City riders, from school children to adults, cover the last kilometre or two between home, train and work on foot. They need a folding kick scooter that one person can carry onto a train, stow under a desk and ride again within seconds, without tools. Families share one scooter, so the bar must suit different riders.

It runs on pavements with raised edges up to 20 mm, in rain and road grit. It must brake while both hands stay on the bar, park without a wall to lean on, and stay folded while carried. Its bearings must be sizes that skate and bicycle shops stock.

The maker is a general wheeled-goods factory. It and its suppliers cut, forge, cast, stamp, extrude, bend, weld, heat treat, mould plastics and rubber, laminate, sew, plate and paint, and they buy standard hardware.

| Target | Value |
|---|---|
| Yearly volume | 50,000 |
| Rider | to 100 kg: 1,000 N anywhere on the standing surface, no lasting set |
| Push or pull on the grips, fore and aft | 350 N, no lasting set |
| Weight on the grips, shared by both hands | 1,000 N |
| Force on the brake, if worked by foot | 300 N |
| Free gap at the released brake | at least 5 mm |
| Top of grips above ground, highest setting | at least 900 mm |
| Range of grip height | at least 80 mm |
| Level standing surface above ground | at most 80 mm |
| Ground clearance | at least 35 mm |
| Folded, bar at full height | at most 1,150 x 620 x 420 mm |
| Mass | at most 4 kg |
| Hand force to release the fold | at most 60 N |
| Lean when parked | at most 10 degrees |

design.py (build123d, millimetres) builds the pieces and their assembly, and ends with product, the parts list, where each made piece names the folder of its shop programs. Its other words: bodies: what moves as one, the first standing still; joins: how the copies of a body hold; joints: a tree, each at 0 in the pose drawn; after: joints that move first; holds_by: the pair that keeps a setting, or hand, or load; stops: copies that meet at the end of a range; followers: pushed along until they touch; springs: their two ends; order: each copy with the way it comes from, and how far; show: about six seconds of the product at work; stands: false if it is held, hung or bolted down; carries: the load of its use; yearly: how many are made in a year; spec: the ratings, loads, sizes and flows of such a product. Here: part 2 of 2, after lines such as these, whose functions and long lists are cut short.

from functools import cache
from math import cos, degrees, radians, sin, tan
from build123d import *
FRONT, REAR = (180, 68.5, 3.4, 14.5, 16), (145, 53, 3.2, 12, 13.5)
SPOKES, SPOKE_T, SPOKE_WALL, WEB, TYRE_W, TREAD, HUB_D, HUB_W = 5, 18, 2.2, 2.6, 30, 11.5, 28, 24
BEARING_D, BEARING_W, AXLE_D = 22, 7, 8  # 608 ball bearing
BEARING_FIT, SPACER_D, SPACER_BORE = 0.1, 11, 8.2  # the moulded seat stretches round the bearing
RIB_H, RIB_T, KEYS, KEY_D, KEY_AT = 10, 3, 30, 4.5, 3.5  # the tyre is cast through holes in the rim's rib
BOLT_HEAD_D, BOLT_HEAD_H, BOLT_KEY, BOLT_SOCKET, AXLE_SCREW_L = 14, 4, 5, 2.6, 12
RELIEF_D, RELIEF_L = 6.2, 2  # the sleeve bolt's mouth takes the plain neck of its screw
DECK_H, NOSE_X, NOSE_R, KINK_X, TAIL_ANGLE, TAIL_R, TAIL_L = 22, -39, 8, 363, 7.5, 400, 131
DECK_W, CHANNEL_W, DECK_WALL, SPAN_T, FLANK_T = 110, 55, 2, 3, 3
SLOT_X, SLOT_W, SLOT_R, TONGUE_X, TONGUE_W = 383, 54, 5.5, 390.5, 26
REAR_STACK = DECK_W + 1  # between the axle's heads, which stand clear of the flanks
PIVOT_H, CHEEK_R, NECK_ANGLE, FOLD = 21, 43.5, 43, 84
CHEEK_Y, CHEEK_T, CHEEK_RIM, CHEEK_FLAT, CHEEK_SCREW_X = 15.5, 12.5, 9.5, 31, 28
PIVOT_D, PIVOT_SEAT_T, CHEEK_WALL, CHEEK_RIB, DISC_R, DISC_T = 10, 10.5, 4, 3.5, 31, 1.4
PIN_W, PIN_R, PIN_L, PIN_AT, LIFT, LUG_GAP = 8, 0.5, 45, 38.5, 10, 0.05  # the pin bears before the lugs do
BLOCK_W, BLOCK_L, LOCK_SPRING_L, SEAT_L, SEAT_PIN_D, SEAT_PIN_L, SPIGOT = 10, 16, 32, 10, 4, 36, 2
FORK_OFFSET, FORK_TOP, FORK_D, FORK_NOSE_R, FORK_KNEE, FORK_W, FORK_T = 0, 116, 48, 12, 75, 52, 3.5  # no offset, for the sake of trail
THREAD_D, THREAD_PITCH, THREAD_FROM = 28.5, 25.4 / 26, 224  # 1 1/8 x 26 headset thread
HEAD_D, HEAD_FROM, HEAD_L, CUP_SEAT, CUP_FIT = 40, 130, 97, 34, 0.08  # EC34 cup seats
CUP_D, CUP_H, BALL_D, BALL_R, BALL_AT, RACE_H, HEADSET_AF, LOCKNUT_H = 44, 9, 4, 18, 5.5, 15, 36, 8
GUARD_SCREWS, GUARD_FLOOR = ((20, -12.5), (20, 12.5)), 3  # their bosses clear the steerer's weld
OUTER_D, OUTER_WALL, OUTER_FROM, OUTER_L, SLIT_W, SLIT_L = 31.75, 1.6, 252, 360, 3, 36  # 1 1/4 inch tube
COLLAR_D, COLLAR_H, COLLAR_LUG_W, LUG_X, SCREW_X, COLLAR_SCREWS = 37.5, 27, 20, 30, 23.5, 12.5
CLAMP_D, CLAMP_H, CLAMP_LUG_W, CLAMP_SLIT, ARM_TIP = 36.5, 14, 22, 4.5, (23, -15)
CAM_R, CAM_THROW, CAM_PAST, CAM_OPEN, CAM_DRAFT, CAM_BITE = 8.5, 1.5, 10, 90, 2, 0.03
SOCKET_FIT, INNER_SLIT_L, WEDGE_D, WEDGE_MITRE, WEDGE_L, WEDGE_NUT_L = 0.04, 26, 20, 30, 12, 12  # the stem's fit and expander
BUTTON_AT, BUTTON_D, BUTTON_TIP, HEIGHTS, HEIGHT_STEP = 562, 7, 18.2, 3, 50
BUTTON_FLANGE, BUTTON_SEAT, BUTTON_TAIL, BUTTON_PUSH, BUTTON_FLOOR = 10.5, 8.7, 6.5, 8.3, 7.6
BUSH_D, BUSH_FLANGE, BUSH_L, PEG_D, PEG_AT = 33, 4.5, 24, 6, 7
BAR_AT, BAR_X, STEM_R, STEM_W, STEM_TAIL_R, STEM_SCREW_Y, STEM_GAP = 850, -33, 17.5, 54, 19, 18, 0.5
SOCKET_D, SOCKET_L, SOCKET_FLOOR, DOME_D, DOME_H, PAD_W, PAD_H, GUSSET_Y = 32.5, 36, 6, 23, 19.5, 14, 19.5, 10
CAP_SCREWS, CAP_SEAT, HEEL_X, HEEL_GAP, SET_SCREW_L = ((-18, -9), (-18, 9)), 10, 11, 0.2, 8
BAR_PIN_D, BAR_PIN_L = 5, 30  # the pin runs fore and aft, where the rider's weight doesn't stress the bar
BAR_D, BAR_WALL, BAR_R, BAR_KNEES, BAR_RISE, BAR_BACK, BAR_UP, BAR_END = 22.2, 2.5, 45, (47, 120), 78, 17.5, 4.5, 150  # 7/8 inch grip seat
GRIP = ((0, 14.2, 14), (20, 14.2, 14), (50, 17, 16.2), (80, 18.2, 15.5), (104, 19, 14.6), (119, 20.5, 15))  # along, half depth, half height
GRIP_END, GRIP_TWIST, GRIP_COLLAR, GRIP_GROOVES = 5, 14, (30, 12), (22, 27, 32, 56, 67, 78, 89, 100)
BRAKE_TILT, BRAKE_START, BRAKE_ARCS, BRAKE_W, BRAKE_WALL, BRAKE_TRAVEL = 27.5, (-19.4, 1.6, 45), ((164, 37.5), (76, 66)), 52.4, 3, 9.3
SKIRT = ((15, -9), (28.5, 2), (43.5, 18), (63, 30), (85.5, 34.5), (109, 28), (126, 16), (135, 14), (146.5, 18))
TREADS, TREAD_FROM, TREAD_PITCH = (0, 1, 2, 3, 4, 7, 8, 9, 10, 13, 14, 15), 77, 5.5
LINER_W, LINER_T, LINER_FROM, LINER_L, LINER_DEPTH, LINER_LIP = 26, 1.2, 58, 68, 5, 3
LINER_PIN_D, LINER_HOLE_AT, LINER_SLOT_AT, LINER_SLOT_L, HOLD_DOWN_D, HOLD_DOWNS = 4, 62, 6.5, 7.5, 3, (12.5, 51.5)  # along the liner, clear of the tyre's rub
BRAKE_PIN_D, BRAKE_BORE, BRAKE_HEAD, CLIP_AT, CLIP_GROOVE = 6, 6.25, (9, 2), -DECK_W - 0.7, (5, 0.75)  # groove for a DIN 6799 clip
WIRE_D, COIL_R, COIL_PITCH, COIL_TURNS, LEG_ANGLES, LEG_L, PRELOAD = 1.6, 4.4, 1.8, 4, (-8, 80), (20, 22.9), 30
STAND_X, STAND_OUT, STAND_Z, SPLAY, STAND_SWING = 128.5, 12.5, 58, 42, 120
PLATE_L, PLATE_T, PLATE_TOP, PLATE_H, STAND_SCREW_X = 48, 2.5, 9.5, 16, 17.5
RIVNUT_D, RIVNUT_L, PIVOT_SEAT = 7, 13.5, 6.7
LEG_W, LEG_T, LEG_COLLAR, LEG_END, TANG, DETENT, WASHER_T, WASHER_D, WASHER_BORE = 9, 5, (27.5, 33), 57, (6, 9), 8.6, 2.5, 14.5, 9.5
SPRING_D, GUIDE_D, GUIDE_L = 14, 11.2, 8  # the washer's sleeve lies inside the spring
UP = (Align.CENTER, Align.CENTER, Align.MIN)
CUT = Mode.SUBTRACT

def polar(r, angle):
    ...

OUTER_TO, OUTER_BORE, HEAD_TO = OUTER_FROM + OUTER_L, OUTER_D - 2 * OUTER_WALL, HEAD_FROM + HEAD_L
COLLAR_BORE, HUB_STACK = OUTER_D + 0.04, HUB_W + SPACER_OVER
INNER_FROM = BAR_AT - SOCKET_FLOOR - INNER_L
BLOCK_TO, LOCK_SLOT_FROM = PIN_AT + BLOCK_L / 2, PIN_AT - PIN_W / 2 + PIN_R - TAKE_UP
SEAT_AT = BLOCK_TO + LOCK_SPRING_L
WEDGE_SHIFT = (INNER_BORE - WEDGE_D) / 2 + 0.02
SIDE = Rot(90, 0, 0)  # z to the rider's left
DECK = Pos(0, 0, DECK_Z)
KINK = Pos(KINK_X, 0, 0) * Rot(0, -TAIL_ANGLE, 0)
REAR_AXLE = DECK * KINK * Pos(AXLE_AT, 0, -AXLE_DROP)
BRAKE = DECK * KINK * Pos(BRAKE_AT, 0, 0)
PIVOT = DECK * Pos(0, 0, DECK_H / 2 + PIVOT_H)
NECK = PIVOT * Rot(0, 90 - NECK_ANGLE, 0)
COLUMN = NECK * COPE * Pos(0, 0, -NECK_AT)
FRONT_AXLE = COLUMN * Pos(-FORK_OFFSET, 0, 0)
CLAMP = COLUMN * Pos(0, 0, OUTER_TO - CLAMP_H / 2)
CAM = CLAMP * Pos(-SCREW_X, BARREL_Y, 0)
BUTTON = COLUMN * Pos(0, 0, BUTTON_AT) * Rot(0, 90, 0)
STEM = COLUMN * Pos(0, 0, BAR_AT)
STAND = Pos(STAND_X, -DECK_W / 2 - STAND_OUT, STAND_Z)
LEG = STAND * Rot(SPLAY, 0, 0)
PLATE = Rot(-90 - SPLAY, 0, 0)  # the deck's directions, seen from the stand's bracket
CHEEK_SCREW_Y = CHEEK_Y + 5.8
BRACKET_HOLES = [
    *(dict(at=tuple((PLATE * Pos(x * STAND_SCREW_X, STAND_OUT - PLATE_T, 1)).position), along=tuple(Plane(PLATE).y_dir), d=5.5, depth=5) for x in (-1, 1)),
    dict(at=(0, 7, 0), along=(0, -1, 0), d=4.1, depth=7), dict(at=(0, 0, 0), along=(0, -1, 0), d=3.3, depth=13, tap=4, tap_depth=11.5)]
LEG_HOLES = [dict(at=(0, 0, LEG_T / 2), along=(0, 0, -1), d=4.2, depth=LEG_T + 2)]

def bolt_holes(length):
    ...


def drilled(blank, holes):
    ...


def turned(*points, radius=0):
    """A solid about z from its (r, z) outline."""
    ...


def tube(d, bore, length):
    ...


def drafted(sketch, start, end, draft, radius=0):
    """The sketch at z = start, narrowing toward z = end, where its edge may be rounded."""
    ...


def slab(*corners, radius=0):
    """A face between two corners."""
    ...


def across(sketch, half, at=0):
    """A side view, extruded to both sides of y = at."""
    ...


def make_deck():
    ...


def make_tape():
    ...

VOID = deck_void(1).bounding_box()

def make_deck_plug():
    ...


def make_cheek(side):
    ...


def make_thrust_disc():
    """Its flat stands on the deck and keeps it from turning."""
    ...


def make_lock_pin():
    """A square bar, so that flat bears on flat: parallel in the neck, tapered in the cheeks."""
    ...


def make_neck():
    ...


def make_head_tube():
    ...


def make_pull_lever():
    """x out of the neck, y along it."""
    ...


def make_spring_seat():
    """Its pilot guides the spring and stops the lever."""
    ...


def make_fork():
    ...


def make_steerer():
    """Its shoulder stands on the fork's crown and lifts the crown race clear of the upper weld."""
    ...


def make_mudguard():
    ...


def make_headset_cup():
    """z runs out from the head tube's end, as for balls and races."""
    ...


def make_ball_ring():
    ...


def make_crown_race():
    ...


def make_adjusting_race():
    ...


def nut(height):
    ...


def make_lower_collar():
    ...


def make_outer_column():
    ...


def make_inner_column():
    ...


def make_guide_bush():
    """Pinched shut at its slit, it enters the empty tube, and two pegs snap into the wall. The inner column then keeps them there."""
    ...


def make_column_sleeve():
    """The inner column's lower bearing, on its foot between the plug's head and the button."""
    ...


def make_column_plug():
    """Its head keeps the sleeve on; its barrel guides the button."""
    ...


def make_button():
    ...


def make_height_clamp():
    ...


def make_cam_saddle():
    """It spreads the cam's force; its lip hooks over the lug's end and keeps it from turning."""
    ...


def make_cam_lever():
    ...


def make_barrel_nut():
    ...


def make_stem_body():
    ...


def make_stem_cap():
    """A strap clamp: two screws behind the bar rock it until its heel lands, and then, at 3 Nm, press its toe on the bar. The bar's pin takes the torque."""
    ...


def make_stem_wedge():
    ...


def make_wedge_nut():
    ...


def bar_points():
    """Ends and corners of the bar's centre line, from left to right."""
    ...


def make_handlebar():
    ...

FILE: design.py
def grip_place(side):
    knee, end = bar_points()[-2:] if side > 0 else bar_points()[1::-1]
    way = (end - knee).normalized()
    return Plane(end - way * (GRIP[-1][0] - GRIP_END), x_dir=Vector(1, 0, 0) - way * way.X, z_dir=way).location * Rot(0, 0, side * GRIP_TWIST)

def grip_body(inset):
    with BuildPart() as body:
        for z, depth, height in GRIP:
            with BuildSketch(Plane.XY.offset(z)):
                Ellipse(depth - inset, height - inset)
        loft()
    return body.part


def grip_bore():
    r, end = BAR_D / 2, GRIP[-1][0]
    return turned((0, -1), (r - 0.3, -1), (r - 0.3, end - GRIP_END), (1.5, end - GRIP_END), (1.5, end), (0, end))


def make_grip():
    with BuildPart() as grip:
        add(grip_body(0))
        fillet(grip.edges().sort_by(Axis.Z)[-1], 2)
        with BuildPart(mode=CUT):
            with Locations(*[Pos(0, 0, z) * Rot(0, 15, 0) for z in GRIP_GROOVES]):
                Box(60, 60, 1.2)
            add(grip_body(0.7), mode=CUT)
        add(turned((0, -0.5), (GRIP_COLLAR[0] / 2, -0.5), (GRIP_COLLAR[0] / 2, GRIP_COLLAR[1]), (0, GRIP_COLLAR[1]), radius=1))
        add(grip_bore(), mode=CUT)
    return grip.part


# ---------------------------------------------------------------- wheels
def rim_outline(rim):  # its rib stiffens the rim and keys the tyre
    return [(rim + RIB_H, 0), (rim + RIB_H, RIB_T / 2 - 0.15), (rim + 0.2, RIB_T / 2), (rim, HUB_W / 2)]


@cache
def make_wheel_core(size):
    _, rim, wall, offset, spoke = size
    hub, face, seat, inner = HUB_D / 2, HUB_W / 2, (BEARING_D - BEARING_FIT) / 2, rim - wall
    pilot = SPACER_D / 2 + 0.3  # a web centres the inner spacer

    def strip(start, inset):
        return slab((start, inset - offset - spoke / 2), (rim, spoke / 2 - offset - inset))

    with BuildPart() as core:
        add(turned((pilot, 0), *rim_outline(rim), (inner + 0.5, face), (inner + 0.3, SPOKE_T / 2), (hub + 0.1, SPOKE_T / 2), (hub, face),
                   (seat + 0.04, face), (seat, face - 4), (seat, face - BEARING_W), (10.1, face - BEARING_W), (10, WEB / 2), (pilot + 0.05, WEB / 2)))
        with PolarLocations(rim + KEY_AT, KEYS):
            Hole(KEY_D / 2)
        with BuildSketch(mode=Mode.PRIVATE) as windows:
            Circle(inner + 0.15)
            Circle(hub + 2, mode=CUT)
            with PolarLocations(0, SPOKES):
                add(strip(-5, 0), mode=CUT)
            fillet(windows.vertices().filter_by(lambda v: abs(v.Y) > 1e-6), 3)
        add(drafted(windows.sketch, SPOKE_T / 2, 0, 1.5), mode=CUT)
        with BuildSketch(mode=Mode.PRIVATE) as pocket:
            add(strip(-1, SPOKE_WALL))
            Circle(inner, mode=Mode.INTERSECT)
            Circle(hub + 0.3, mode=CUT)
            add(strip(0, 0).rotate(Axis.Z, -360 / SPOKES), mode=CUT)
            fillet(pocket.vertices(), 0.8)
        with PolarLocations(0, SPOKES):
            add(drafted(pocket.sketch, SPOKE_T / 2, WEB / 2, 1.5), mode=CUT)
        mirror(about=Plane.XY)
    return core.part


def make_tyre(size):
    r, rim = size[0] / 2, size[1]
    inside = rim_outline(rim)[1:]
    with BuildPart() as tyre:
        with BuildSketch(Plane.XZ):
            with BuildLine():
                Polyline((r - TREAD, TYRE_W / 2), *inside[::-1], *[(x, -z) for x, z in inside], (r - TREAD, -TYRE_W / 2))
                ThreePointArc((r - TREAD, TYRE_W / 2), (r, 0), (r - TREAD, -TYRE_W / 2))
            make_face()
        revolve()
        with PolarLocations(rim + KEY_AT, KEYS):
            Cylinder(KEY_D / 2, 2 * RIB_T)
    return tyre.part


def button_head(d, height):
    return [(d / 2, 0), (d / 2, 0.2 * height), (0.43 * d, 0.6 * height), (0.29 * d, height), (0, height)]


def headed(outline, key, depth):
    with BuildPart() as screw:
        add(turned(*outline))
        with BuildSketch(Plane.XY.offset(outline[-1][1])):
            RegularPolygon(key / 2, 6, major_radius=False)
        extrude(amount=-depth, mode=CUT)
    return screw.part


def bolt_outline(d, length):
    return [(0, -length), (d / 2 - 0.3, -length), (d / 2, 0.3 - length), (d / 2, 0), *button_head(BOLT_HEAD_D, BOLT_HEAD_H)]


# An axle is shorter than its stack, and clamps it. The pivot's screw bottoms on its bolt, and leaves the neck free.
SHORT_BOLT, LONG_BOLT, PIVOT_BOLT, BOLT_PLAY = FORK_W - 1, REAR_STACK - 1, 2 * (CHEEK_Y + PIVOT_SEAT_T), 0.03


def make_sleeve_bolt(length, d=AXLE_D):
    return drilled(headed(bolt_outline(d - BOLT_PLAY, length), BOLT_KEY, BOLT_SOCKET), bolt_holes(length))


def make_axle_screw():
    return headed(bolt_outline(6, AXLE_SCREW_L), BOLT_KEY, BOLT_SOCKET)


INNER_SPACER, FRONT_SPACER, REAR_SPACER = HUB_STACK - 2 * BEARING_W, (FORK_W - HUB_STACK) / 2 - FORK_T, (CHANNEL_W - HUB_STACK) / 2
AXLE_SLEEVE = (REAR_STACK - CHANNEL_W) / 2 - DECK_WALL  # through the flank; it clamps the deck's inner wall on the rear spacer


def make_spacer(length):
    return tube(SPACER_D, SPACER_BORE, length)


# ---------------------------------------------------------------- brake
def brake_path():
    x, z, heading = BRAKE_START
    with BuildLine() as path:
        first = JernArc((x, z), polar(1, heading), BRAKE_ARCS[0][0], -BRAKE_ARCS[0][1])
        JernArc(first @ 1, first % 1, BRAKE_ARCS[1][0], -BRAKE_ARCS[1][1])
    return Plane.XZ * path.wire()


def on_brake(distance):
    """A plane across the fender: x to its side, y out of its back."""
    path = brake_path()
    return Plane(path @ (distance / path.length), x_dir=(0, 1, 0), z_dir=path % (distance / path.length))


def brake_body(inset):
    w = BRAKE_W / 2 - inset
    with BuildPart() as body:
        with BuildSketch(on_brake(0)) as section:
            with Locations((0, -75)):
                Circle(75 - inset)
            Polygon((-w - 0.5, -36 - inset), (w + 0.5, -36 - inset), (w - 0.3, 0), (0.3 - w, 0), align=None, mode=Mode.INTERSECT)
            fillet(section.vertices().filter_by(lambda v: v.Y > -20 and abs(v.X) > 5), 10 - inset)
        sweep(path=brake_path())
    return body.part


def brake_edge():
    """All that lies below the fender's rim, from the side."""
    nose = (BRAKE_START[0] + 0.5, BRAKE_START[1] + 1)
    with BuildSketch() as below:
        with BuildLine():
            Spline(*SKIRT)
            Polyline(SKIRT[-1], (200, SKIRT[-1][1]), (200, -80), (-80, -80), (-80, nose[1]), nose, (-5, SKIRT[0][1]), SKIRT[0])
        make_face()
    return below.sketch


def brake_notch():  # rests on the deck's tongue
    return Solid.make_box(30, TONGUE_W + 4, 30).moved(Rot(0, BRAKE_TILT, 0) * Pos(-30, -TONGUE_W / 2 - 2, DECK_H / 2 - 30))


LINER_AXIS = Axis(on_brake(0).from_local_coords((0, -BRAKE_ARCS[0][0])), (0, 1, 0))


def along_liner(section, beyond=0):
    """A section of the fender, turned on along its first arc."""
    return Solid.revolve(on_brake(LINER_FROM - beyond) * section.face(), degrees((LINER_L + 2 * beyond) / BRAKE_ARCS[0][0]), LINER_AXIS)


def on_liner(distance):
    """A place on the liner's underside: x along it, z toward its back."""
    radius, heading = BRAKE_ARCS[0][0], BRAKE_START[2]
    return Pos(LINER_AXIS.position) * Rot(0, degrees((LINER_FROM + distance) / radius) - heading, 0) * Pos(0, 0, radius - LINER_DEPTH)


def liner_pins():
    """What the mould leaves in the fender: its core's pin and key locate the liner, and two pins of its cavity press it on the core."""
    r = LINER_PIN_D / 2
    with BuildPart() as pins:
        with Locations(on_liner(LINER_HOLE_AT).position):
            add(turned((0, -1), (r, -1), (r, LINER_T + 0.2), (r - 0.4, 2 * LINER_T), (0, 2 * LINER_T)))
        with Locations(on_liner(LINER_SLOT_AT).position):
            Box(r, LINER_PIN_D, 4 * LINER_T)
        with Locations(*[on_liner(at).position for at in HOLD_DOWNS]):
            Cone(HOLD_DOWN_D / 2, HOLD_DOWN_D / 2 + 0.3, 2 * LINER_DEPTH, align=UP)
    return pins.part


def make_brake_liner():
    """The steel that rubs on the tyre. The fender is moulded round its edges; a hole and a slot locate it in the mould."""
    with BuildPart() as liner:
        add(along_liner(slab((-LINER_W / 2, -LINER_DEPTH), (LINER_W / 2, LINER_T - LINER_DEPTH))))
        with Locations(on_liner(LINER_HOLE_AT).position):
            Hole(LINER_PIN_D / 2)
        with BuildSketch(on_liner(LINER_SLOT_AT)):
            SlotOverall(LINER_SLOT_L, LINER_PIN_D)
        extrude(amount=LINER_DEPTH, both=True, mode=CUT)
    return liner.part


def make_brake():
    with BuildSketch() as pad:  # it backs the liner, and its lips hold it
        with Locations((0, -LINER_DEPTH - LINER_T)):
            Trapezoid(LINER_W + 8, 4.5, 60, rotation=180, align=(Align.CENTER, Align.MAX))
            Trapezoid(LINER_W - 2 * LINER_LIP + 1.4, LINER_T, 60, align=(Align.CENTER, Align.MIN), mode=CUT)
    with BuildPart() as brake:
        add(brake_body(0))
        for k in TREADS:
            at = on_brake(TREAD_FROM + k * TREAD_PITCH)
            add(Solid.make_torus(43, 2.2, Plane(at.origin - at.y_dir * 44.3, x_dir=at.y_dir.rotate(Axis((0, 0, 0), at.z_dir), -21), z_dir=at.z_dir), major_angle=42))
        with BuildPart(mode=CUT):
            add(brake_body(BRAKE_WALL))
            add(along_liner(pad.sketch, 2), mode=CUT)
        add([*across(brake_edge(), BRAKE_W), brake_notch(), make_brake_liner(), liner_pins()], mode=CUT)
        with Locations(SIDE):
            Hole(BRAKE_BORE / 2)
    return brake.part


def brake_pin_outline(groove):
    r, end, at = BRAKE_PIN_D / 2, CLIP_AT - 3, CLIP_AT
    neck = [(r, at - CLIP_GROOVE[1]), (CLIP_GROOVE[0] / 2, at - CLIP_GROOVE[1]), (CLIP_GROOVE[0] / 2, at), (r, at)] if groove else []
    return [(0, end), (r - 0.4, end), (r, end + 0.4), *neck, (r, 0), *button_head(*BRAKE_HEAD)]


def make_brake_pin():
    return turned(*brake_pin_outline(True))


COIL_ANGLE = 360 * (COIL_TURNS + 1) - LEG_ANGLES[1] + LEG_ANGLES[0]
COIL_L = COIL_PITCH * COIL_ANGLE / 360
COIL_ENDS = [polar(COIL_R, angle + 90) + (0, 0, way * COIL_L / 2) for angle, way in zip(LEG_ANGLES, (-1, 1))]
LEG_TIPS = [end + polar(way * length, angle) for end, length, angle, way in zip(COIL_ENDS, LEG_L, LEG_ANGLES, (-1, 1))]

def make_brake_spring():
    with BuildPart() as spring:
        add(tube(2 * COIL_R + WIRE_D, 2 * COIL_R - WIRE_D, COIL_L + WIRE_D).moved(Pos(0, 0, -COIL_L / 2 - WIRE_D / 2)))
        for end, tip in zip(COIL_ENDS, LEG_TIPS):
            with Locations(Plane(end, z_dir=tip - end)):
                Cylinder(WIRE_D / 2 - 0.01, (tip - end).length, align=UP)
    return spring.part


# ---------------------------------------------------------------- stand
def bracket_corner():
    """The room outside the deck's wall and under the bracket's top."""
    return Solid.make_box(200, 100, 100).moved(PLATE * Pos(-100, STAND_OUT - 100, PLATE_TOP - 100))


def bracket_casting():
    """z runs down the leg's plane. The clevis has a flat for each end of the swing, and a hump between."""
    down, stop = polar(DETENT + 0.4, STAND_SWING), polar(LEG_W / 2 + 0.03, STAND_SWING + 90)
    with BuildPart() as bracket:
        with BuildSketch(Plane.XZ) as side:
            Polygon((-10.3, -25), (DETENT + 0.5, -25), (DETENT - 0.45, 10.5), down + polar(5.5, STAND_SWING - 90), down + polar(6, STAND_SWING + 90), align=None)
            fillet(side.vertices().sort_by_distance((DETENT, 10.5))[0], 5)
        extrude(amount=10, both=True)
        with BuildSketch(Plane.YZ):
            Polygon((-10, -25), (PIVOT_SEAT + 0.5, -25), (PIVOT_SEAT - 0.25, 12), (-9.2, 12), align=None)
        extrude(amount=20, both=True, mode=Mode.INTERSECT)
        with Locations(PLATE * Pos(0, STAND_OUT - PLATE_T / 2, PLATE_TOP - PLATE_H / 2)):
            Box(PLATE_L, PLATE_T, PLATE_H)
        add(bracket_corner(), mode=Mode.INTERSECT)
        with BuildPart(mode=CUT):
            with BuildSketch(Plane.XZ):
                roof = -LEG_W / 2 - 0.03
                Polygon((12, roof), (12, 15), stop + polar(18, STAND_SWING), stop + polar(roof / tan(radians(90 - STAND_SWING / 2)), STAND_SWING), align=None)
            extrude(amount=10, both=True)
            with BuildSketch(Plane.YZ):
                Polygon((-LEG_T / 2 - 0.1, -5), (LEG_T / 2 + 0.1, -5), (LEG_T / 2 + 0.7, 15), (-LEG_T / 2 - 0.7, 15), align=None)
            extrude(amount=20, both=True, mode=Mode.INTERSECT)
    return bracket.part


def make_stand_bracket():
    return drilled(bracket_casting(), BRACKET_HOLES)


def leg_casting():
    w = LEG_W / 2
    with BuildPart() as leg:
        with BuildSketch(mode=Mode.PRIVATE) as outline:
            Circle(w)
            half = [(0, w), (LEG_COLLAR[1], w), (LEG_END, w - 0.3), (LEG_END, TANG[0] / 2), (LEG_END + 4, TANG[0] / 2),
                    (LEG_END + 4, TANG[0] / 2 + 0.6), (LEG_END + TANG[1], TANG[0] / 2 - 0.4)]  # a barb keeps the foot on
            Polygon(*[(x, -y) for x, y in half], *half[::-1], align=None)
        add(drafted(outline.sketch, 0, LEG_T / 2, 2))
        with BuildSketch(Plane.YZ):
            RectangleRounded(LEG_W + 0.2, LEG_T + 0.2, 2)
        extrude(amount=2 * LEG_END, both=True, mode=Mode.INTERSECT)
        mirror(about=Plane.XY)
        with Locations(Rot(0, 90, 0)):
            add(turned((0, LEG_COLLAR[0] - 0.1), (SPRING_D / 2, LEG_COLLAR[0] + 0.1), (SPRING_D / 2, LEG_COLLAR[1]), (0, LEG_COLLAR[1] + 0.3), radius=0.6))
    return leg.part


def make_stand_leg():
    return drilled(leg_casting(), LEG_HOLES)


def foot_socket():
    return Solid.make_box(TANG[1], TANG[0] - 0.2, LEG_T - 0.2).moved(Rot(SPLAY, 0, 0) * Pos(0, 0.1 - TANG[0] / 2, 0.1 - LEG_T / 2))


def make_stand_foot():
    with BuildPart() as foot:
        with BuildSketch(Plane.XZ):
            Polygon((0, -5.5), (10, -5.5), (21, 16), (11.5, 22.5), (0, 5.5), align=None)
        extrude(amount=6, both=True)
        fillet(foot.edges(), 1.2)
        add(foot_socket(), mode=CUT)
    return foot.part


def make_stand_washer():
    """Its sleeve keeps it from cocking on the leg."""
    bore, guide, rim = WASHER_BORE / 2, GUIDE_D / 2, WASHER_D / 2
    return turned((bore, 0), (rim, 0), (rim, WASHER_T), (guide + 0.05, WASHER_T), (guide, GUIDE_L), (bore - 0.04, GUIDE_L))


# Coil springs: wire, outside diameter, active coils, free and fitted length
LOCK_SPRING = (1.1, 10, 12, 45, LOCK_SPRING_L)
BUTTON_SPRING = (0.6, 7.5, 6, 21, BUTTON_SEAT - 1.5 + BUTTON_FLOOR)
STAND_SPRING = (1.3, SPRING_D, 4, 25, LEG_COLLAR[0] - DETENT - WASHER_T)


def make_spring(size):
    return tube(size[1], size[1] - 2 * size[0], size[4])


# ---------------------------------------------------------------- bought parts
def shank(d, length):
    return [(0, -length), (d / 2 - 0.5, -length), (d / 2, 0.5 - length), (d / 2, 0)]


def cap_screw(d, length):  # ISO 4762 M5 and M6
    r = 0.75 * d + 0.5
    return headed([*shank(d, length), (r, 0), (r, 0.9 * d), (0.9 * r, d), (0, d)], d - 1, 0.55 * d)


def button_screw(d, length):  # ISO 7380
    return headed([*shank(d, length), *button_head(1.9 * d, 0.55 * d)], 0.6 * d, 0.32 * d)


def set_screw(length):
    return headed([(0, -length), (1.5, -length), (3, 1.5 - length), (3, 0), (0, 0)], 3, 3.5)


def make_clip():
    with BuildPart() as clip:
        add(tube(11, CLIP_GROOVE[0], 0.7))
        with Locations((5, 0)):
            Box(10, 4.2, 2, mode=CUT)
    return clip.part


if __name__ == "__main__":
    FLIP, SIDES = Rot(180, 0, 0), (-1, 1)
    front, rear, hinge = FRONT_AXLE * SIDE, REAR_AXLE * SIDE, PIVOT * SIDE
    front_turn, rear_turn = Rot(0, 0, 55), Rot(0, 0, -6.5)
    lower, upper = COLUMN * Pos(0, 0, HEAD_FROM) * FLIP, COLUMN * Pos(0, 0, HEAD_TO)
    collar, bar = COLUMN * Pos(0, 0, OUTER_FROM + COLLAR_H / 2), STEM * Pos(BAR_X, 0, 0)
    bearings = [axle * Pos(0, 0, z) for axle in (front, rear) for z in (INNER_SPACER / 2, -HUB_STACK / 2)]
    ends = (DECK * Pos(NOSE_X + 3.5, 0, 0) * Plane.YZ.location, DECK * KINK * Pos(TAIL_L, 0, 0) * Rot(0, 0, 180) * Plane.YZ.location)
    along_leg = LEG * Rot(0, 90, 0)
    wedges, slide = STEM * Pos(WEDGE_SHIFT, 0, -SOCKET_FLOOR - WEDGE_L), 2 * WEDGE_SHIFT
    plug, grip, cup, balls, disc, axle_screw = make_deck_plug(), make_grip(), make_headset_cup(), make_ball_ring(), make_thrust_disc(), make_axle_screw()
    assembly = Compound(children=[
        DECK * make_deck(),  # Deck-1
        DECK * make_tape(),  # Grip tape-1
        *[end * Pos(y * VOID.center().X, 0, 0) * plug for end in ends for y in SIDES],  # Deck plug
        hinge * Pos(0, 0, CHEEK_Y) * make_cheek(1),  # Left cheek-1
        hinge * Pos(0, 0, -CHEEK_Y) * make_cheek(-1),  # Right cheek-1
        hinge * Pos(0, 0, CHEEK_Y - DISC_T) * disc,  # Left thrust disc-1
        hinge * Pos(0, 0, -CHEEK_Y) * disc,  # Right thrust disc-1
        *[DECK * Pos(x * CHEEK_SCREW_X, y * CHEEK_SCREW_Y, DECK_H / 2 - SPAN_T) * FLIP * cap_screw(6, 12) for y in SIDES for x in SIDES],  # Cheek screw
        hinge * Pos(0, 0, PIVOT_BOLT / 2) * make_sleeve_bolt(PIVOT_BOLT, PIVOT_D),  # Pivot bolt-1
        front * Pos(0, 0, FORK_W / 2) * make_sleeve_bolt(SHORT_BOLT),  # Short sleeve bolt-1
        rear * Pos(0, 0, REAR_STACK / 2) * make_sleeve_bolt(LONG_BOLT),  # Long sleeve bolt-1
        *[at * FLIP * Pos(0, 0, w / 2) * axle_screw for at, w in ((hinge, PIVOT_BOLT), (front, FORK_W), (rear, REAR_STACK))],  # Axle screw
        NECK * make_neck(),  # Neck-1
        COLUMN * Pos(0, 0, HEAD_FROM) * make_head_tube(),  # Head tube-1
        NECK * SIDE * make_pull_lever(),  # Pull lever-1
        NECK * Pos(0, 0, PIN_AT) * SIDE * Rot(0, 0, 90) * make_lock_pin(),  # Lock pin-1
        NECK * Pos(0, 0, BLOCK_TO) * make_spring(LOCK_SPRING),  # Lock spring-1
        NECK * Pos(0, 0, SEAT_AT) * make_spring_seat(),  # Spring seat-1
        NECK * Pos(SEAT_PIN_L / 2, 0, SEAT_AT + SEAT_L / 2) * Rot(0, -90, 0) * tube(SEAT_PIN_D + 0.04, 2.4, SEAT_PIN_L),  # Seat pin-1
        *[at * cup for at in (lower, upper)],  # Headset cup
        *[at * balls for at in (lower, upper)],  # Ball ring
        lower * make_crown_race(),  # Crown race-1
        upper * make_adjusting_race(),  # Adjusting race-1
        upper * Pos(0, 0, RACE_H) * tube(HEADSET_AF - 1, THREAD_D + 0.3, 1),  # Headset washer-1
        upper * Pos(0, 0, RACE_H + 1) * nut(LOCKNUT_H),  # Locknut-1
        COLUMN * make_fork(),  # Fork-1
        COLUMN * make_steerer(),  # Steerer-1
        COLUMN * make_mudguard(),  # Mudguard-1
        *[COLUMN * Pos(x, y, FORK_TOP - FORK_T - GUARD_FLOOR) * FLIP * button_screw(3, 6) for x, y in GUARD_SCREWS],  # Mudguard screw
        front * front_turn * make_wheel_core(FRONT),  # Front wheel core-1
        front * front_turn * make_tyre(FRONT),  # Front tyre-1
        rear * rear_turn * make_wheel_core(REAR),  # Rear wheel core-1
        rear * rear_turn * make_tyre(REAR),  # Rear tyre-1
        *[at * tube(12.5, AXLE_D, BEARING_W) for at in bearings],  # Bearing inner ring
        *[at * tube(BEARING_D, 12.6, BEARING_W) for at in bearings],  # Bearing outer ring
        *[axle * Pos(0, 0, -INNER_SPACER / 2) * make_spacer(INNER_SPACER) for axle in (front, rear)],  # Inner spacer
        *[at * Pos(0, 0, HUB_STACK / 2) * make_spacer(FRONT_SPACER) for at in (front, front * FLIP)],  # Front spacer
        *[at * Pos(0, 0, HUB_STACK / 2) * make_spacer(REAR_SPACER) for at in (rear, rear * FLIP)],  # Rear spacer
        *[at * Pos(0, 0, CHANNEL_W / 2 + DECK_WALL) * make_spacer(AXLE_SLEEVE) for at in (rear, rear * FLIP)],  # Axle sleeve
        COLUMN * Pos(0, 0, OUTER_FROM) * make_outer_column(),  # Outer column-1
        collar * make_lower_collar(),  # Lower collar-1
        *[collar * Pos(SCREW_X, COLLAR_LUG_W / 2, z * COLLAR_SCREWS / 2) * Rot(-90, 0, 0) * cap_screw(6, 20) for z in SIDES],  # Collar screw
        COLUMN * Pos(0, 0, OUTER_TO) * make_guide_bush(),  # Guide bush-1
        CLAMP * make_height_clamp(),  # Height clamp-1
        CLAMP * Pos(-SCREW_X, -CLAMP_LUG_W / 2, 0) * SIDE * cap_screw(6, 35),  # Clamp bolt-1
        CLAMP * Pos(-SCREW_X, CLAMP_LUG_W / 2, 0) * Rot(-90, 0, 0) * make_cam_saddle(),  # Cam saddle-1
        CAM * make_cam_lever(),  # Cam lever-1
        CAM * make_barrel_nut(),  # Barrel nut-1
        COLUMN * Pos(0, 0, INNER_FROM) * make_inner_column(),  # Inner column-1
        COLUMN * Pos(0, 0, INNER_FROM) * make_column_plug(),  # Column plug-1
        COLUMN * Pos(0, 0, INNER_FROM) * make_column_sleeve(),  # Column sleeve-1
        BUTTON * make_button(),  # Height button-1
        BUTTON * Pos(0, 0, -BUTTON_FLOOR) * make_spring(BUTTON_SPRING),  # Button spring-1
        wedges * make_stem_wedge(),  # Stem wedge-1
        wedges * Pos(-slide, 0, slide * tan(radians(WEDGE_MITRE))) * make_wedge_nut(),  # Wedge nut-1
        STEM * make_stem_body(),  # Stem body-1
        STEM * make_stem_cap(),  # Stem cap-1
        STEM * Pos(-WEDGE_SHIFT, 0, 0) * cap_screw(6, 35),  # Stem bolt-1
        *[STEM * Pos(x, y, CAP_SEAT) * cap_screw(5, 20) for x, y in CAP_SCREWS],  # Cap screw
        *[bar * Pos(0, y * STEM_SCREW_Y, 0.03 - BAR_D / 2 - SET_SCREW_L) * FLIP * set_screw(SET_SCREW_L) for y in SIDES],  # Bar screw
        bar * make_handlebar(),  # Handlebar-1
        bar * Pos(BAR_PIN_L / 2, 0, 0) * Rot(0, -90, 0) * tube(BAR_PIN_D + 0.04, 3, BAR_PIN_L),  # Bar pin-1
        *[bar * grip_place(side) * grip for side in SIDES],  # Grip
        BRAKE * Rot(0, -BRAKE_TILT, 0) * make_brake(),  # Brake fender-1
        BRAKE * Rot(0, -BRAKE_TILT, 0) * make_brake_liner(),  # Brake liner-1
        BRAKE * SIDE * make_brake_spring(),  # Brake spring-1
        BRAKE * SIDE * Pos(0, 0, DECK_W / 2) * make_brake_pin(),  # Brake pin-1
        BRAKE * SIDE * Pos(0, 0, DECK_W / 2 + CLIP_AT - 0.72) * make_clip(),  # Brake clip-1
        *[STAND * Pos(x * STAND_SCREW_X, STAND_OUT, 1) * Rot(-90, 0, 0) * tube(RIVNUT_D + 0.02, 5, RIVNUT_L) for x in SIDES],  # Rivet nut
        LEG * SIDE * make_stand_bracket(),  # Stand bracket-1
        *[STAND * Pos(x * STAND_SCREW_X, STAND_OUT - PLATE_T, 1) * SIDE * button_screw(5, 16) for x in SIDES],  # Stand screw
        LEG * Pos(0, 0, PIVOT_SEAT + 0.08) * button_screw(4, 16),  # Stand pivot-1
        LEG * make_stand_leg(),  # Stand leg-1
        along_leg * Pos(0, 0, DETENT) * make_stand_washer(),  # Stand washer-1
        along_leg * Pos(0, 0, DETENT + WASHER_T) * make_spring(STAND_SPRING),  # Stand spring-1
        STAND * Pos(LEG_END, 0, 0) * make_stand_foot(),  # Stand foot-1
    ])


def point(place, *at):
    return list((place * Pos(*at or (0, 0, 0))).position)


def made(material, finish, **more):
    return {"material": material, "finish": finish, **more}


def copies(name, *numbers):
    return [f"{name}-{n}" for n in numbers]


def one(*names):
    return [name + "-1" for name in names]


def put(names, way=None, travel=0, **more):
    return {"put": [names] if isinstance(names, str) else names, **({"from": list(way), "travel": travel} if way is not None else {}), **more}


def wheel_steps(name, n):
    rings = [[f"Bearing inner ring-{k}", f"Bearing outer ring-{k}"] for k in (2 * n - 1, 2 * n)]
    return {"group": name.lower() + " wheel", "steps": [
        put(f"{name} wheel core-1"), put(f"{name} tyre-1", in_place="poured"), put(rings[0], LEFT, 20), put(f"Inner spacer-{n}", RIGHT, 30), put(rings[1], RIGHT, 20),
        put(f"{name} spacer-1", LEFT, 20), put(f"{name} spacer-2", RIGHT, 20)]}


LEFT, RIGHT, ABOVE = Vector(0, -1, 0), Vector(0, 1, 0), Vector(0, 0, 1)
UP_COLUMN, BACK, UP_NECK, OFF_NECK = Plane(COLUMN).z_dir, Plane(COLUMN).x_dir, Plane(NECK).z_dir, Plane(NECK).x_dir
BEIGE, BLACK, PLASTIC, ANODISED = "#d6b99c paint", "#1c1c1e paint", "#1e1e20 plastic", "#18181a anodised"
ALU, FORGED, DIECAST, NYLON = "aluminium 6061-T6", "aluminium 7075-T73", "aluminium A380", "PA6-GF30"
STEERER_THREAD = {"d": THREAD_D, "pitch": THREAD_PITCH}
HEIGHT_RANGE = [OUTER_TO + BUSH_FLANGE - BAR_AT + SOCKET_L, OUTER_TO - BUSH_L - BUTTON_AT - BUTTON_D / 2]
BUTTON_FREE = BUTTON_TIP - OUTER_BORE / 2 + 0.35

MADE = {
    "Deck": made(ALU, BEIGE), "Grip tape": made("PVC", "#303032 plastic"), "Deck plug": made("TPE", "#d6b99c plastic"),
    "Left cheek": made(FORGED, BEIGE), "Right cheek": made(FORGED, BEIGE), "Left thrust disc": made("PA6", PLASTIC, folder="thrust_disc"), "Right thrust disc": made("PA6", PLASTIC, folder="thrust_disc"),
    "Pivot bolt": made("bolt steel 23MnB4", "zinc steel"), "Short sleeve bolt": made("bolt steel 23MnB4", "zinc steel"), "Long sleeve bolt": made("bolt steel 23MnB4", "zinc steel"),
    "Axle screw": made("bolt steel 23MnB4", "zinc steel", threads=[{"male": True, "d": 6, "pitch": 1, "from": [0, 0, -1], "to": [0, 0, -AXLE_SCREW_L]}]),
    "Neck": made(ALU, BEIGE), "Head tube": made(ALU, BEIGE), "Pull lever": made(NYLON, PLASTIC),
    "Lock pin": made("steel C45", "blackened steel"), "Lock spring": made("spring steel", "blackened steel"), "Spring seat": made("PA6", PLASTIC),
    "Fork": made("structural steel S355", BLACK), "Steerer": made("structural steel S355", BLACK), "Mudguard": made("PP", PLASTIC),
    "Front wheel core": made("PP-GF30", PLASTIC), "Rear wheel core": made("PP-GF30", PLASTIC),
    "Front tyre": made("rubber", "black rubber"), "Rear tyre": made("rubber", "black rubber"),
    "Inner spacer": made(ALU, "aluminium"), "Front spacer": made(ALU, "aluminium"), "Rear spacer": made(ALU, "aluminium"), "Axle sleeve": made(ALU, "aluminium"),
    "Outer column": made(ALU, BEIGE), "Lower collar": made(ALU, ANODISED), "Guide bush": made("PA6", PLASTIC),
    "Height clamp": made(DIECAST, BLACK), "Cam saddle": made(NYLON, PLASTIC), "Cam lever": made(DIECAST, BLACK), "Barrel nut": made("free-cutting steel 11SMnPb30", "zinc steel"),
    "Inner column": made(ALU, ANODISED), "Column plug": made("PA6", PLASTIC), "Column sleeve": made("acetal (POM)", PLASTIC), "Height button": made("cold-heading steel C10C", "nickel"),
    "Button spring": made("spring steel", "zinc steel"), "Stem body": made(DIECAST, BLACK), "Stem cap": made(DIECAST, BLACK),
    "Stem wedge": made(ALU, "aluminium"), "Wedge nut": made(ALU, "aluminium"), "Handlebar": made(ALU, ANODISED), "Grip": made("TPE", "black rubber"),
    "Brake fender": made(NYLON, PLASTIC), "Brake liner": made("stainless steel 430", "stainless steel"),
    "Brake spring": made("spring steel", "zinc steel"), "Brake pin": made("cold-heading steel C10C", "blackened steel"),
    "Stand bracket": made(DIECAST, BLACK), "Stand leg": made("zinc", BLACK), "Stand washer": made("acetal (POM)", PLASTIC),
    "Stand spring": made("spring steel", "zinc steel"), "Stand foot": made("rubber", "black rubber")}
# Every screw, the axle screws too, has a locking patch on its thread
SCREWS = {"Cheek screw": "ISO4762 M6x12", "Collar screw": "ISO4762 M6x20", "Clamp bolt": "ISO4762 M6x35", "Stem bolt": "ISO4762 M6x35",
          "Mudguard screw": "ISO7380 M3x6", "Cap screw": "ISO4762 M5x20", "Stand screw": "ISO7380 M5x16", "Stand pivot": "ISO7380 M4x16"}
for name, length in (("Pivot bolt", PIVOT_BOLT), ("Short sleeve bolt", SHORT_BOLT), ("Long sleeve bolt", LONG_BOLT)):
    MADE[name]["threads"] = [{"male": False, "d": 6, "pitch": 1, "from": [0, 0, RELIEF_L - length], "to": [0, 0, AXLE_SCREW_L + 2 - length]}]

product = {
    "name": "Folding kick scooter",
    "yearly": 50000,
    "pieces": {
        **{name: {"folder": name.lower().replace(" ", "_"), **piece} for name, piece in MADE.items()},
        **{name: {"bought": size, "finish": "zinc steel"} for name, size in SCREWS.items()},
        "Brake clip": {"bought": "DIN6799 5"},
        "Bearing inner ring": {"bought": "BEARING 608"}, "Bearing outer ring": {"bought": "BEARING 608"},
        "Seat pin": {"bought": "spring pin DIN 1481 4 x 36", "material": "spring steel", "finish": "zinc steel", "grams": 2},
        "Bar pin": {"bought": "spring pin DIN 1481 5 x 30", "material": "spring steel", "finish": "zinc steel", "grams": 3},
        "Headset cup": {"bought": "headset cup EC34, hardened", "material": "steel", "finish": "blackened steel", "grams": 42},
        "Ball ring": {"bought": "caged ball ring for a 1 1/8 inch headset", "material": "bearing steel 100Cr6", "finish": "steel", "grams": 8},
        "Crown race": {"bought": "crown race for a 1 1/8 inch headset, hardened", "material": "steel", "finish": "blackened steel", "grams": 10},
        "Adjusting race": {"bought": "threaded race for a 1 1/8 inch headset, hardened", "material": "steel", "finish": "blackened steel", "grams": 40,
                           "threads": [{"male": False, **STEERER_THREAD, "from": [0, 0, BALL_AT - 1], "to": [0, 0, RACE_H]}]},
        "Headset washer": {"bought": "washer for a 1 1/8 inch headset", "material": "steel", "finish": "blackened steel", "grams": 2},
        "Locknut": {"bought": "locknut for a 1 1/8 inch headset", "material": "steel", "finish": "blackened steel", "grams": 22,
                    "threads": [{"male": False, **STEERER_THREAD, "from": [0, 0, 0], "to": [0, 0, LOCKNUT_H]}]},
        "Rivet nut": {"bought": "blind rivet nut M5, knurled, flush head", "material": "steel", "finish": "zinc steel", "grams": 2,
                      "threads": [{"male": False, "d": 5, "pitch": 0.8, "from": [0, 0, 0], "to": [0, 0, RIVNUT_L]}]},
        "Bar screw": {"bought": "cup-point set screw ISO 4029 M6 x 8", "material": "steel", "finish": "zinc steel", "grams": 1,  # at 1 Nm their cups bite the bar against creeping
                      "threads": [{"male": True, "d": 6, "pitch": 1, "from": [0, 0, 0], "to": [0, 0, -SET_SCREW_L]}]}},
    "bodies": {
        "deck": ["Deck-1"],
        "neck": one("Neck", "Head tube", "Spring seat", "Seat pin", "Lock spring") + copies("Headset cup", 1, 2),
        "lock": one("Pull lever", "Lock pin"),
        "steering": one("Fork", "Steerer", "Mudguard", "Crown race", "Adjusting race", "Headset washer", "Locknut", "Outer column", "Lower collar", "Guide bush", "Height clamp",
                        "Clamp bolt", "Cam saddle", "Barrel nut", "Inner spacer") + ["Short sleeve bolt-1", "Axle screw-2"]
        + [copy for name in ("Ball ring", "Mudguard screw", "Collar screw", "Front spacer", "Bearing inner ring") for copy in copies(name, 1, 2)],
        "cam lever": ["Cam lever-1"],
        "bar": one("Inner column", "Column plug", "Column sleeve", "Button spring", "Stem wedge", "Wedge nut", "Stem body", "Stem cap", "Stem bolt", "Handlebar", "Bar pin")
        + [copy for name in ("Cap screw", "Bar screw", "Grip") for copy in copies(name, 1, 2)],
        "button": ["Height button-1"],
        "front wheel": one("Front wheel core", "Front tyre") + copies("Bearing outer ring", 1, 2),
        "rear wheel": one("Rear wheel core", "Rear tyre") + copies("Bearing outer ring", 3, 4),
        "brake": one("Brake fender", "Brake liner"),
        "stand": one("Stand leg", "Stand foot", "Stand spring"),
        "detent": ["Stand washer-1"]},
    "joins": [
        ["Neck-1", "Head tube-1", "weld"], ["Steerer-1", "Fork-1", "weld"],  # TIG fillets; on the fork 3 mm, above and below the crown
        ["Grip tape-1", "Deck-1", "glue"], ["Lock pin-1", "Pull lever-1", "press"], ["Seat pin-1", "Neck-1", "press"], ["Crown race-1", "Steerer-1", "press"],
        ["Front tyre-1", "Front wheel core-1", "overmould"], ["Rear tyre-1", "Rear wheel core-1", "overmould"], ["Brake fender-1", "Brake liner-1", "overmould"],
        ["Lower collar-1", "Outer column-1", "clamp"], ["Outer column-1", "Steerer-1", "clamp"], ["Height clamp-1", "Outer column-1", "clamp"], ["Guide bush-1", "Outer column-1", "snap"],
        ["Column plug-1", "Inner column-1", "press"],  # the button, standing in the column's hole, also pins it
        ["Stem body-1", "Inner column-1", "press"],  # a light fit on the slit head, which the expander then locks
        ["Stem body-1", "Handlebar-1", "clamp"], ["Stem cap-1", "Handlebar-1", "clamp"], ["Bar pin-1", "Handlebar-1", "press"],
        ["Column sleeve-1", "Inner column-1", "press"], ["Stand foot-1", "Stand leg-1", "press"],
        *([copy, "Deck-1", "press"] for copy in copies("Deck plug", 1, 2, 3, 4)), *([copy, "Head tube-1", "press"] for copy in copies("Headset cup", 1, 2)),
        *([copy, "Deck-1", "crimp"] for copy in copies("Rivet nut", 1, 2)), *([copy, "Handlebar-1", "press"] for copy in copies("Grip", 1, 2)),
        *([f"Bearing outer ring-{n}", "Front wheel core-1" if n < 3 else "Rear wheel core-1", "press"] for n in (1, 2, 3, 4))],
    "joints": [
        {"name": "fold", "type": "hinge", "on": "deck", "moves": "neck", "at": point(PIVOT), "axis": list(LEFT), "range": [0, FOLD], "after": {"lock": LIFT}, "holds_by": ["Lock pin-1", "Left cheek-1"]},
        {"name": "lock", "type": "slide", "on": "neck", "moves": "lock", "at": point(NECK, 0, 0, PIN_AT), "axis": list(UP_NECK), "range": [0, LIFT]},
        {"name": "steer", "type": "hinge", "on": "neck", "moves": "steering", "at": point(COLUMN, 0, 0, HEAD_FROM), "axis": list(UP_COLUMN), "after": {"lock": LIFT, "fold": FOLD}, "holds_by": "hand"},
        # The clamp bolt is set about one turn past the drawn place, until the lever shuts with 65 N: it then pulls with 1.5 kN.
        {"name": "cam", "type": "hinge", "on": "steering", "moves": "cam lever", "at": point(CAM), "axis": list(UP_COLUMN), "range": [0, CAM_OPEN], "holds_by": ["Cam lever-1", "Cam saddle-1"]},
        # The shut clamp carries the load; the button finds the three heights and backs it up
        {"name": "height", "type": "slide", "on": "steering", "moves": "bar", "at": point(COLUMN, 0, 0, OUTER_TO), "axis": list(UP_COLUMN), "range": HEIGHT_RANGE,
         "after": {"cam": CAM_OPEN, "button": BUTTON_FREE}, "holds_by": ["Height button-1", "Outer column-1"]},
        {"name": "button", "type": "slide", "on": "bar", "moves": "button", "at": point(BUTTON), "axis": list(-BACK), "range": [0, BUTTON_PUSH]},
        {"name": "front wheel", "type": "hinge", "on": "steering", "moves": "front wheel", "at": point(FRONT_AXLE), "axis": list(LEFT)},
        {"name": "rear wheel", "type": "hinge", "on": "deck", "moves": "rear wheel", "at": point(REAR_AXLE), "axis": list(LEFT)},
        {"name": "brake", "type": "hinge", "on": "deck", "moves": "brake", "at": point(BRAKE), "axis": list(RIGHT), "range": [0, BRAKE_TRAVEL]},
        {"name": "stand", "type": "hinge", "on": "deck", "moves": "stand", "at": point(LEG), "axis": list(-Plane(LEG).z_dir), "range": [0, STAND_SWING], "holds_by": ["Stand washer-1", "Stand bracket-1"]},
        {"name": "detent", "type": "slide", "on": "stand", "moves": "detent", "at": point(LEG, DETENT, 0, 0), "axis": [1, 0, 0], "range": [0, 4]}],
    "stops": [{"joint": joint, "at": at, "between": one(a, b)} for joint, at, a, b in (
        ("fold", 0, "Neck", "Left cheek"), ("fold", FOLD, "Neck", "Left cheek"), ("lock", 0, "Lock pin", "Left cheek"), ("lock", LIFT, "Pull lever", "Spring seat"),
        ("cam", 0, "Cam lever", "Height clamp"), ("cam", CAM_OPEN, "Cam lever", "Clamp bolt"),
        ("height", HEIGHT_RANGE[0], "Stem body", "Guide bush"), ("height", HEIGHT_RANGE[1], "Height button", "Guide bush"),
        ("button", 0, "Height button", "Inner column"), ("button", BUTTON_PUSH, "Height button", "Column plug"),
        ("brake", 0, "Brake fender", "Deck"), ("brake", BRAKE_TRAVEL, "Brake liner", "Rear tyre"),
        ("stand", 0, "Stand leg", "Stand bracket"), ("stand", STAND_SWING, "Stand leg", "Stand bracket"))],
    "followers": [{"joint": "detent", "between": ["Stand washer-1", "Stand bracket-1"], "toward": -1}],
    "springs": [
        {"copy": "Lock spring-1", "from": ["lock", point(NECK, 0, 0, BLOCK_TO)], "to": ["neck", point(NECK, 0, 0, SEAT_AT)]},
        {"copy": "Button spring-1", "from": ["bar", point(BUTTON, 0, 0, -BUTTON_FLOOR)], "to": ["button", point(BUTTON, 0, 0, BUTTON_SEAT - 1.5)]},
        {"copy": "Stand spring-1", "from": ["detent", point(LEG, DETENT + WASHER_T, 0, 0)], "to": ["stand", point(LEG, LEG_COLLAR[0], 0, 0)]},
        {"copy": "Brake spring-1", "from": ["deck", point(BRAKE * SIDE, *LEG_TIPS[0])], "to": ["brake", point(BRAKE * SIDE, *LEG_TIPS[1])]}],
    "order": [
        {"group": "neck", "steps": [
            put("Neck-1"), put("Head tube-1", -BACK, 50), put("Headset cup-1", -UP_COLUMN, 20), put("Headset cup-2", UP_COLUMN, 20),
            put("Spring seat-1", -UP_NECK, 130), put("Seat pin-1", OFF_NECK, 45), put("Lock spring-1", -UP_NECK, 110),
            put("Pull lever-1", path=[list(-3 * UP_NECK), list(40 * OFF_NECK)]), put("Lock pin-1", LEFT, 50)]},
        {"group": "hinge", "steps": [
            put("@neck"), put("Left thrust disc-1", LEFT, 30), put("Right thrust disc-1", RIGHT, 30), put("Left cheek-1", LEFT, 30), put("Right cheek-1", RIGHT, 30),
            put("Pivot bolt-1", LEFT, 60), put("Axle screw-1", RIGHT, 20)]},
        {"group": "fork", "steps": [
            put("Fork-1"), put("Steerer-1", UP_COLUMN, 20), put("Crown race-1", UP_COLUMN, 210), put("Ball ring-1", UP_COLUMN, 210),
            put("Mudguard-1", -UP_COLUMN, 140), put(copies("Mudguard screw", 1, 2), -UP_COLUMN, 50)]},
        wheel_steps("Front", 1), wheel_steps("Rear", 2),
        {"group": "cam", "steps": [put("Cam lever-1"), put("Barrel nut-1", UP_COLUMN, 20)]},
        {"group": "outer tube", "steps": [put("Outer column-1"), put("Height clamp-1", UP_COLUMN, 30), put("Guide bush-1", UP_COLUMN, 40)]},
        {"group": "column", "steps": [
            put("Column plug-1"), put("Button spring-1", BACK, 25), put("Height button-1", BACK, 25),
            put("Inner column-1", UP_COLUMN, 50, aside={"Height button-1": list(-BUTTON_PUSH * BACK)}),
            put("Column sleeve-1", UP_COLUMN, 320, aside={"Height button-1": list(-BUTTON_PUSH * BACK)}),
            put("@outer tube", UP_COLUMN, 600, aside={"Height button-1": list(-BUTTON_FREE * BACK)}),
            put("Wedge nut-1", UP_COLUMN, 30), put("Stem wedge-1", UP_COLUMN, 30), put("Stem body-1", UP_COLUMN, 45), put("Stem bolt-1", UP_COLUMN, 50),
            put("Cam saddle-1", RIGHT, 20), put("@cam", BACK + RIGHT * 2, 60), put("Clamp bolt-1", LEFT, 40), put("Lower collar-1", -UP_COLUMN, 40)]},
        {"group": "handlebar", "steps": [put("Handlebar-1"), put("Bar pin-1", BACK, 35)]},
        {"group": "stand", "steps": [put("Stand leg-1"), put("Stand foot-1", (1, 0, 0), 15), put("Stand spring-1", (-1, 0, 0), 40), put("Stand washer-1", (-1, 0, 0), 20)]},
        {"group": "brake", "steps": [put("Brake liner-1"), put("Brake fender-1", ABOVE, 30)]},
        put("Deck-1"), put("Grip tape-1", ABOVE, 30), put("@hinge", ABOVE, 30), put(copies("Cheek screw", 1, 2, 3, 4), -ABOVE, 40),
        put("@fork", -UP_COLUMN, 210), put("Ball ring-2", UP_COLUMN, 90), put("Adjusting race-1", UP_COLUMN, 90), put("Headset washer-1", UP_COLUMN, 80), put("Locknut-1", UP_COLUMN, 80),
        put("@front wheel", -UP_COLUMN, 150), put("Short sleeve bolt-1", LEFT, 60), put("Axle screw-2", RIGHT, 20),
        put("@brake", (1, 0, 1), 60), put("Brake spring-1", path=[[10, 0, -10], [0, 0, -45]]), put("Brake pin-1", LEFT, 120), put("Brake clip-1", (-1, 0, 0), 15),
        put("@rear wheel", (1, 0, -1), 160), put("Axle sleeve-1", LEFT, 30), put("Axle sleeve-2", RIGHT, 30), put("Long sleeve bolt-1", LEFT, 120), put("Axle screw-3", RIGHT, 20),
        put(copies("Rivet nut", 1, 2), LEFT, 20), put("Stand bracket-1", LEFT, 20), put(copies("Stand screw", 1, 2), LEFT, 20), put("@stand", (1, 0, 0), 30), put("Stand pivot-1", Plane(LEG).z_dir, 20),
        put("@column", UP_COLUMN, 70), put(copies("Collar screw", 1, 2), RIGHT, 30),
        put("@handlebar", UP_COLUMN, 30), put("Stem cap-1", UP_COLUMN, 30), put(copies("Cap screw", 1, 2), UP_COLUMN, 35), put(copies("Bar screw", 1, 2), -UP_COLUMN, 20),
        put("Grip-1", Plane(STEM * grip_place(-1)).z_dir, 120), put("Grip-2", Plane(STEM * grip_place(1)).z_dir, 120),
        put(copies("Deck plug", 1, 2), (-1, 0, 0), 15), put(copies("Deck plug", 3, 4), Plane(KINK).x_dir, 15)],
    "show": [
        {"move": {"lock": LIFT}, "seconds": 0.3}, {"move": {"fold": FOLD}, "seconds": 1.4}, {"move": {"lock": 0}, "seconds": 0.2},
        {"move": {"cam": CAM_OPEN, "button": BUTTON_FREE}, "seconds": 0.4}, {"move": {"height": -HEIGHT_STEP * (HEIGHTS - 1)}, "seconds": 0.6}, {"move": {"cam": 0, "button": 0}, "seconds": 0.4},
        {"move": {"front wheel": 290, "rear wheel": 360, "steer": 25}, "seconds": 0.8, "steady": True}, {"move": {"front wheel": 580, "rear wheel": 720, "steer": -25}, "seconds": 0.8, "steady": True},
        {"move": {"front wheel": 725, "rear wheel": 900, "steer": 0, "brake": BRAKE_TRAVEL}, "seconds": 0.7}, {"move": {"brake": 0, "stand": STAND_SWING}, "seconds": 0.7}],
    "carries": [{"on": ["Deck-1"], "newtons": 1000}],
    "stands": False,  # folded, it is carried; unfolded, it leans on its stand
    "spec": {"size": [1045, 545, 363], "grams": 3830,
             "loads": [{"on": "Handlebar-1", "newtons": 1000, "way": list(-UP_COLUMN)}, {"joint": "brake", "newtons": 300}]},
}
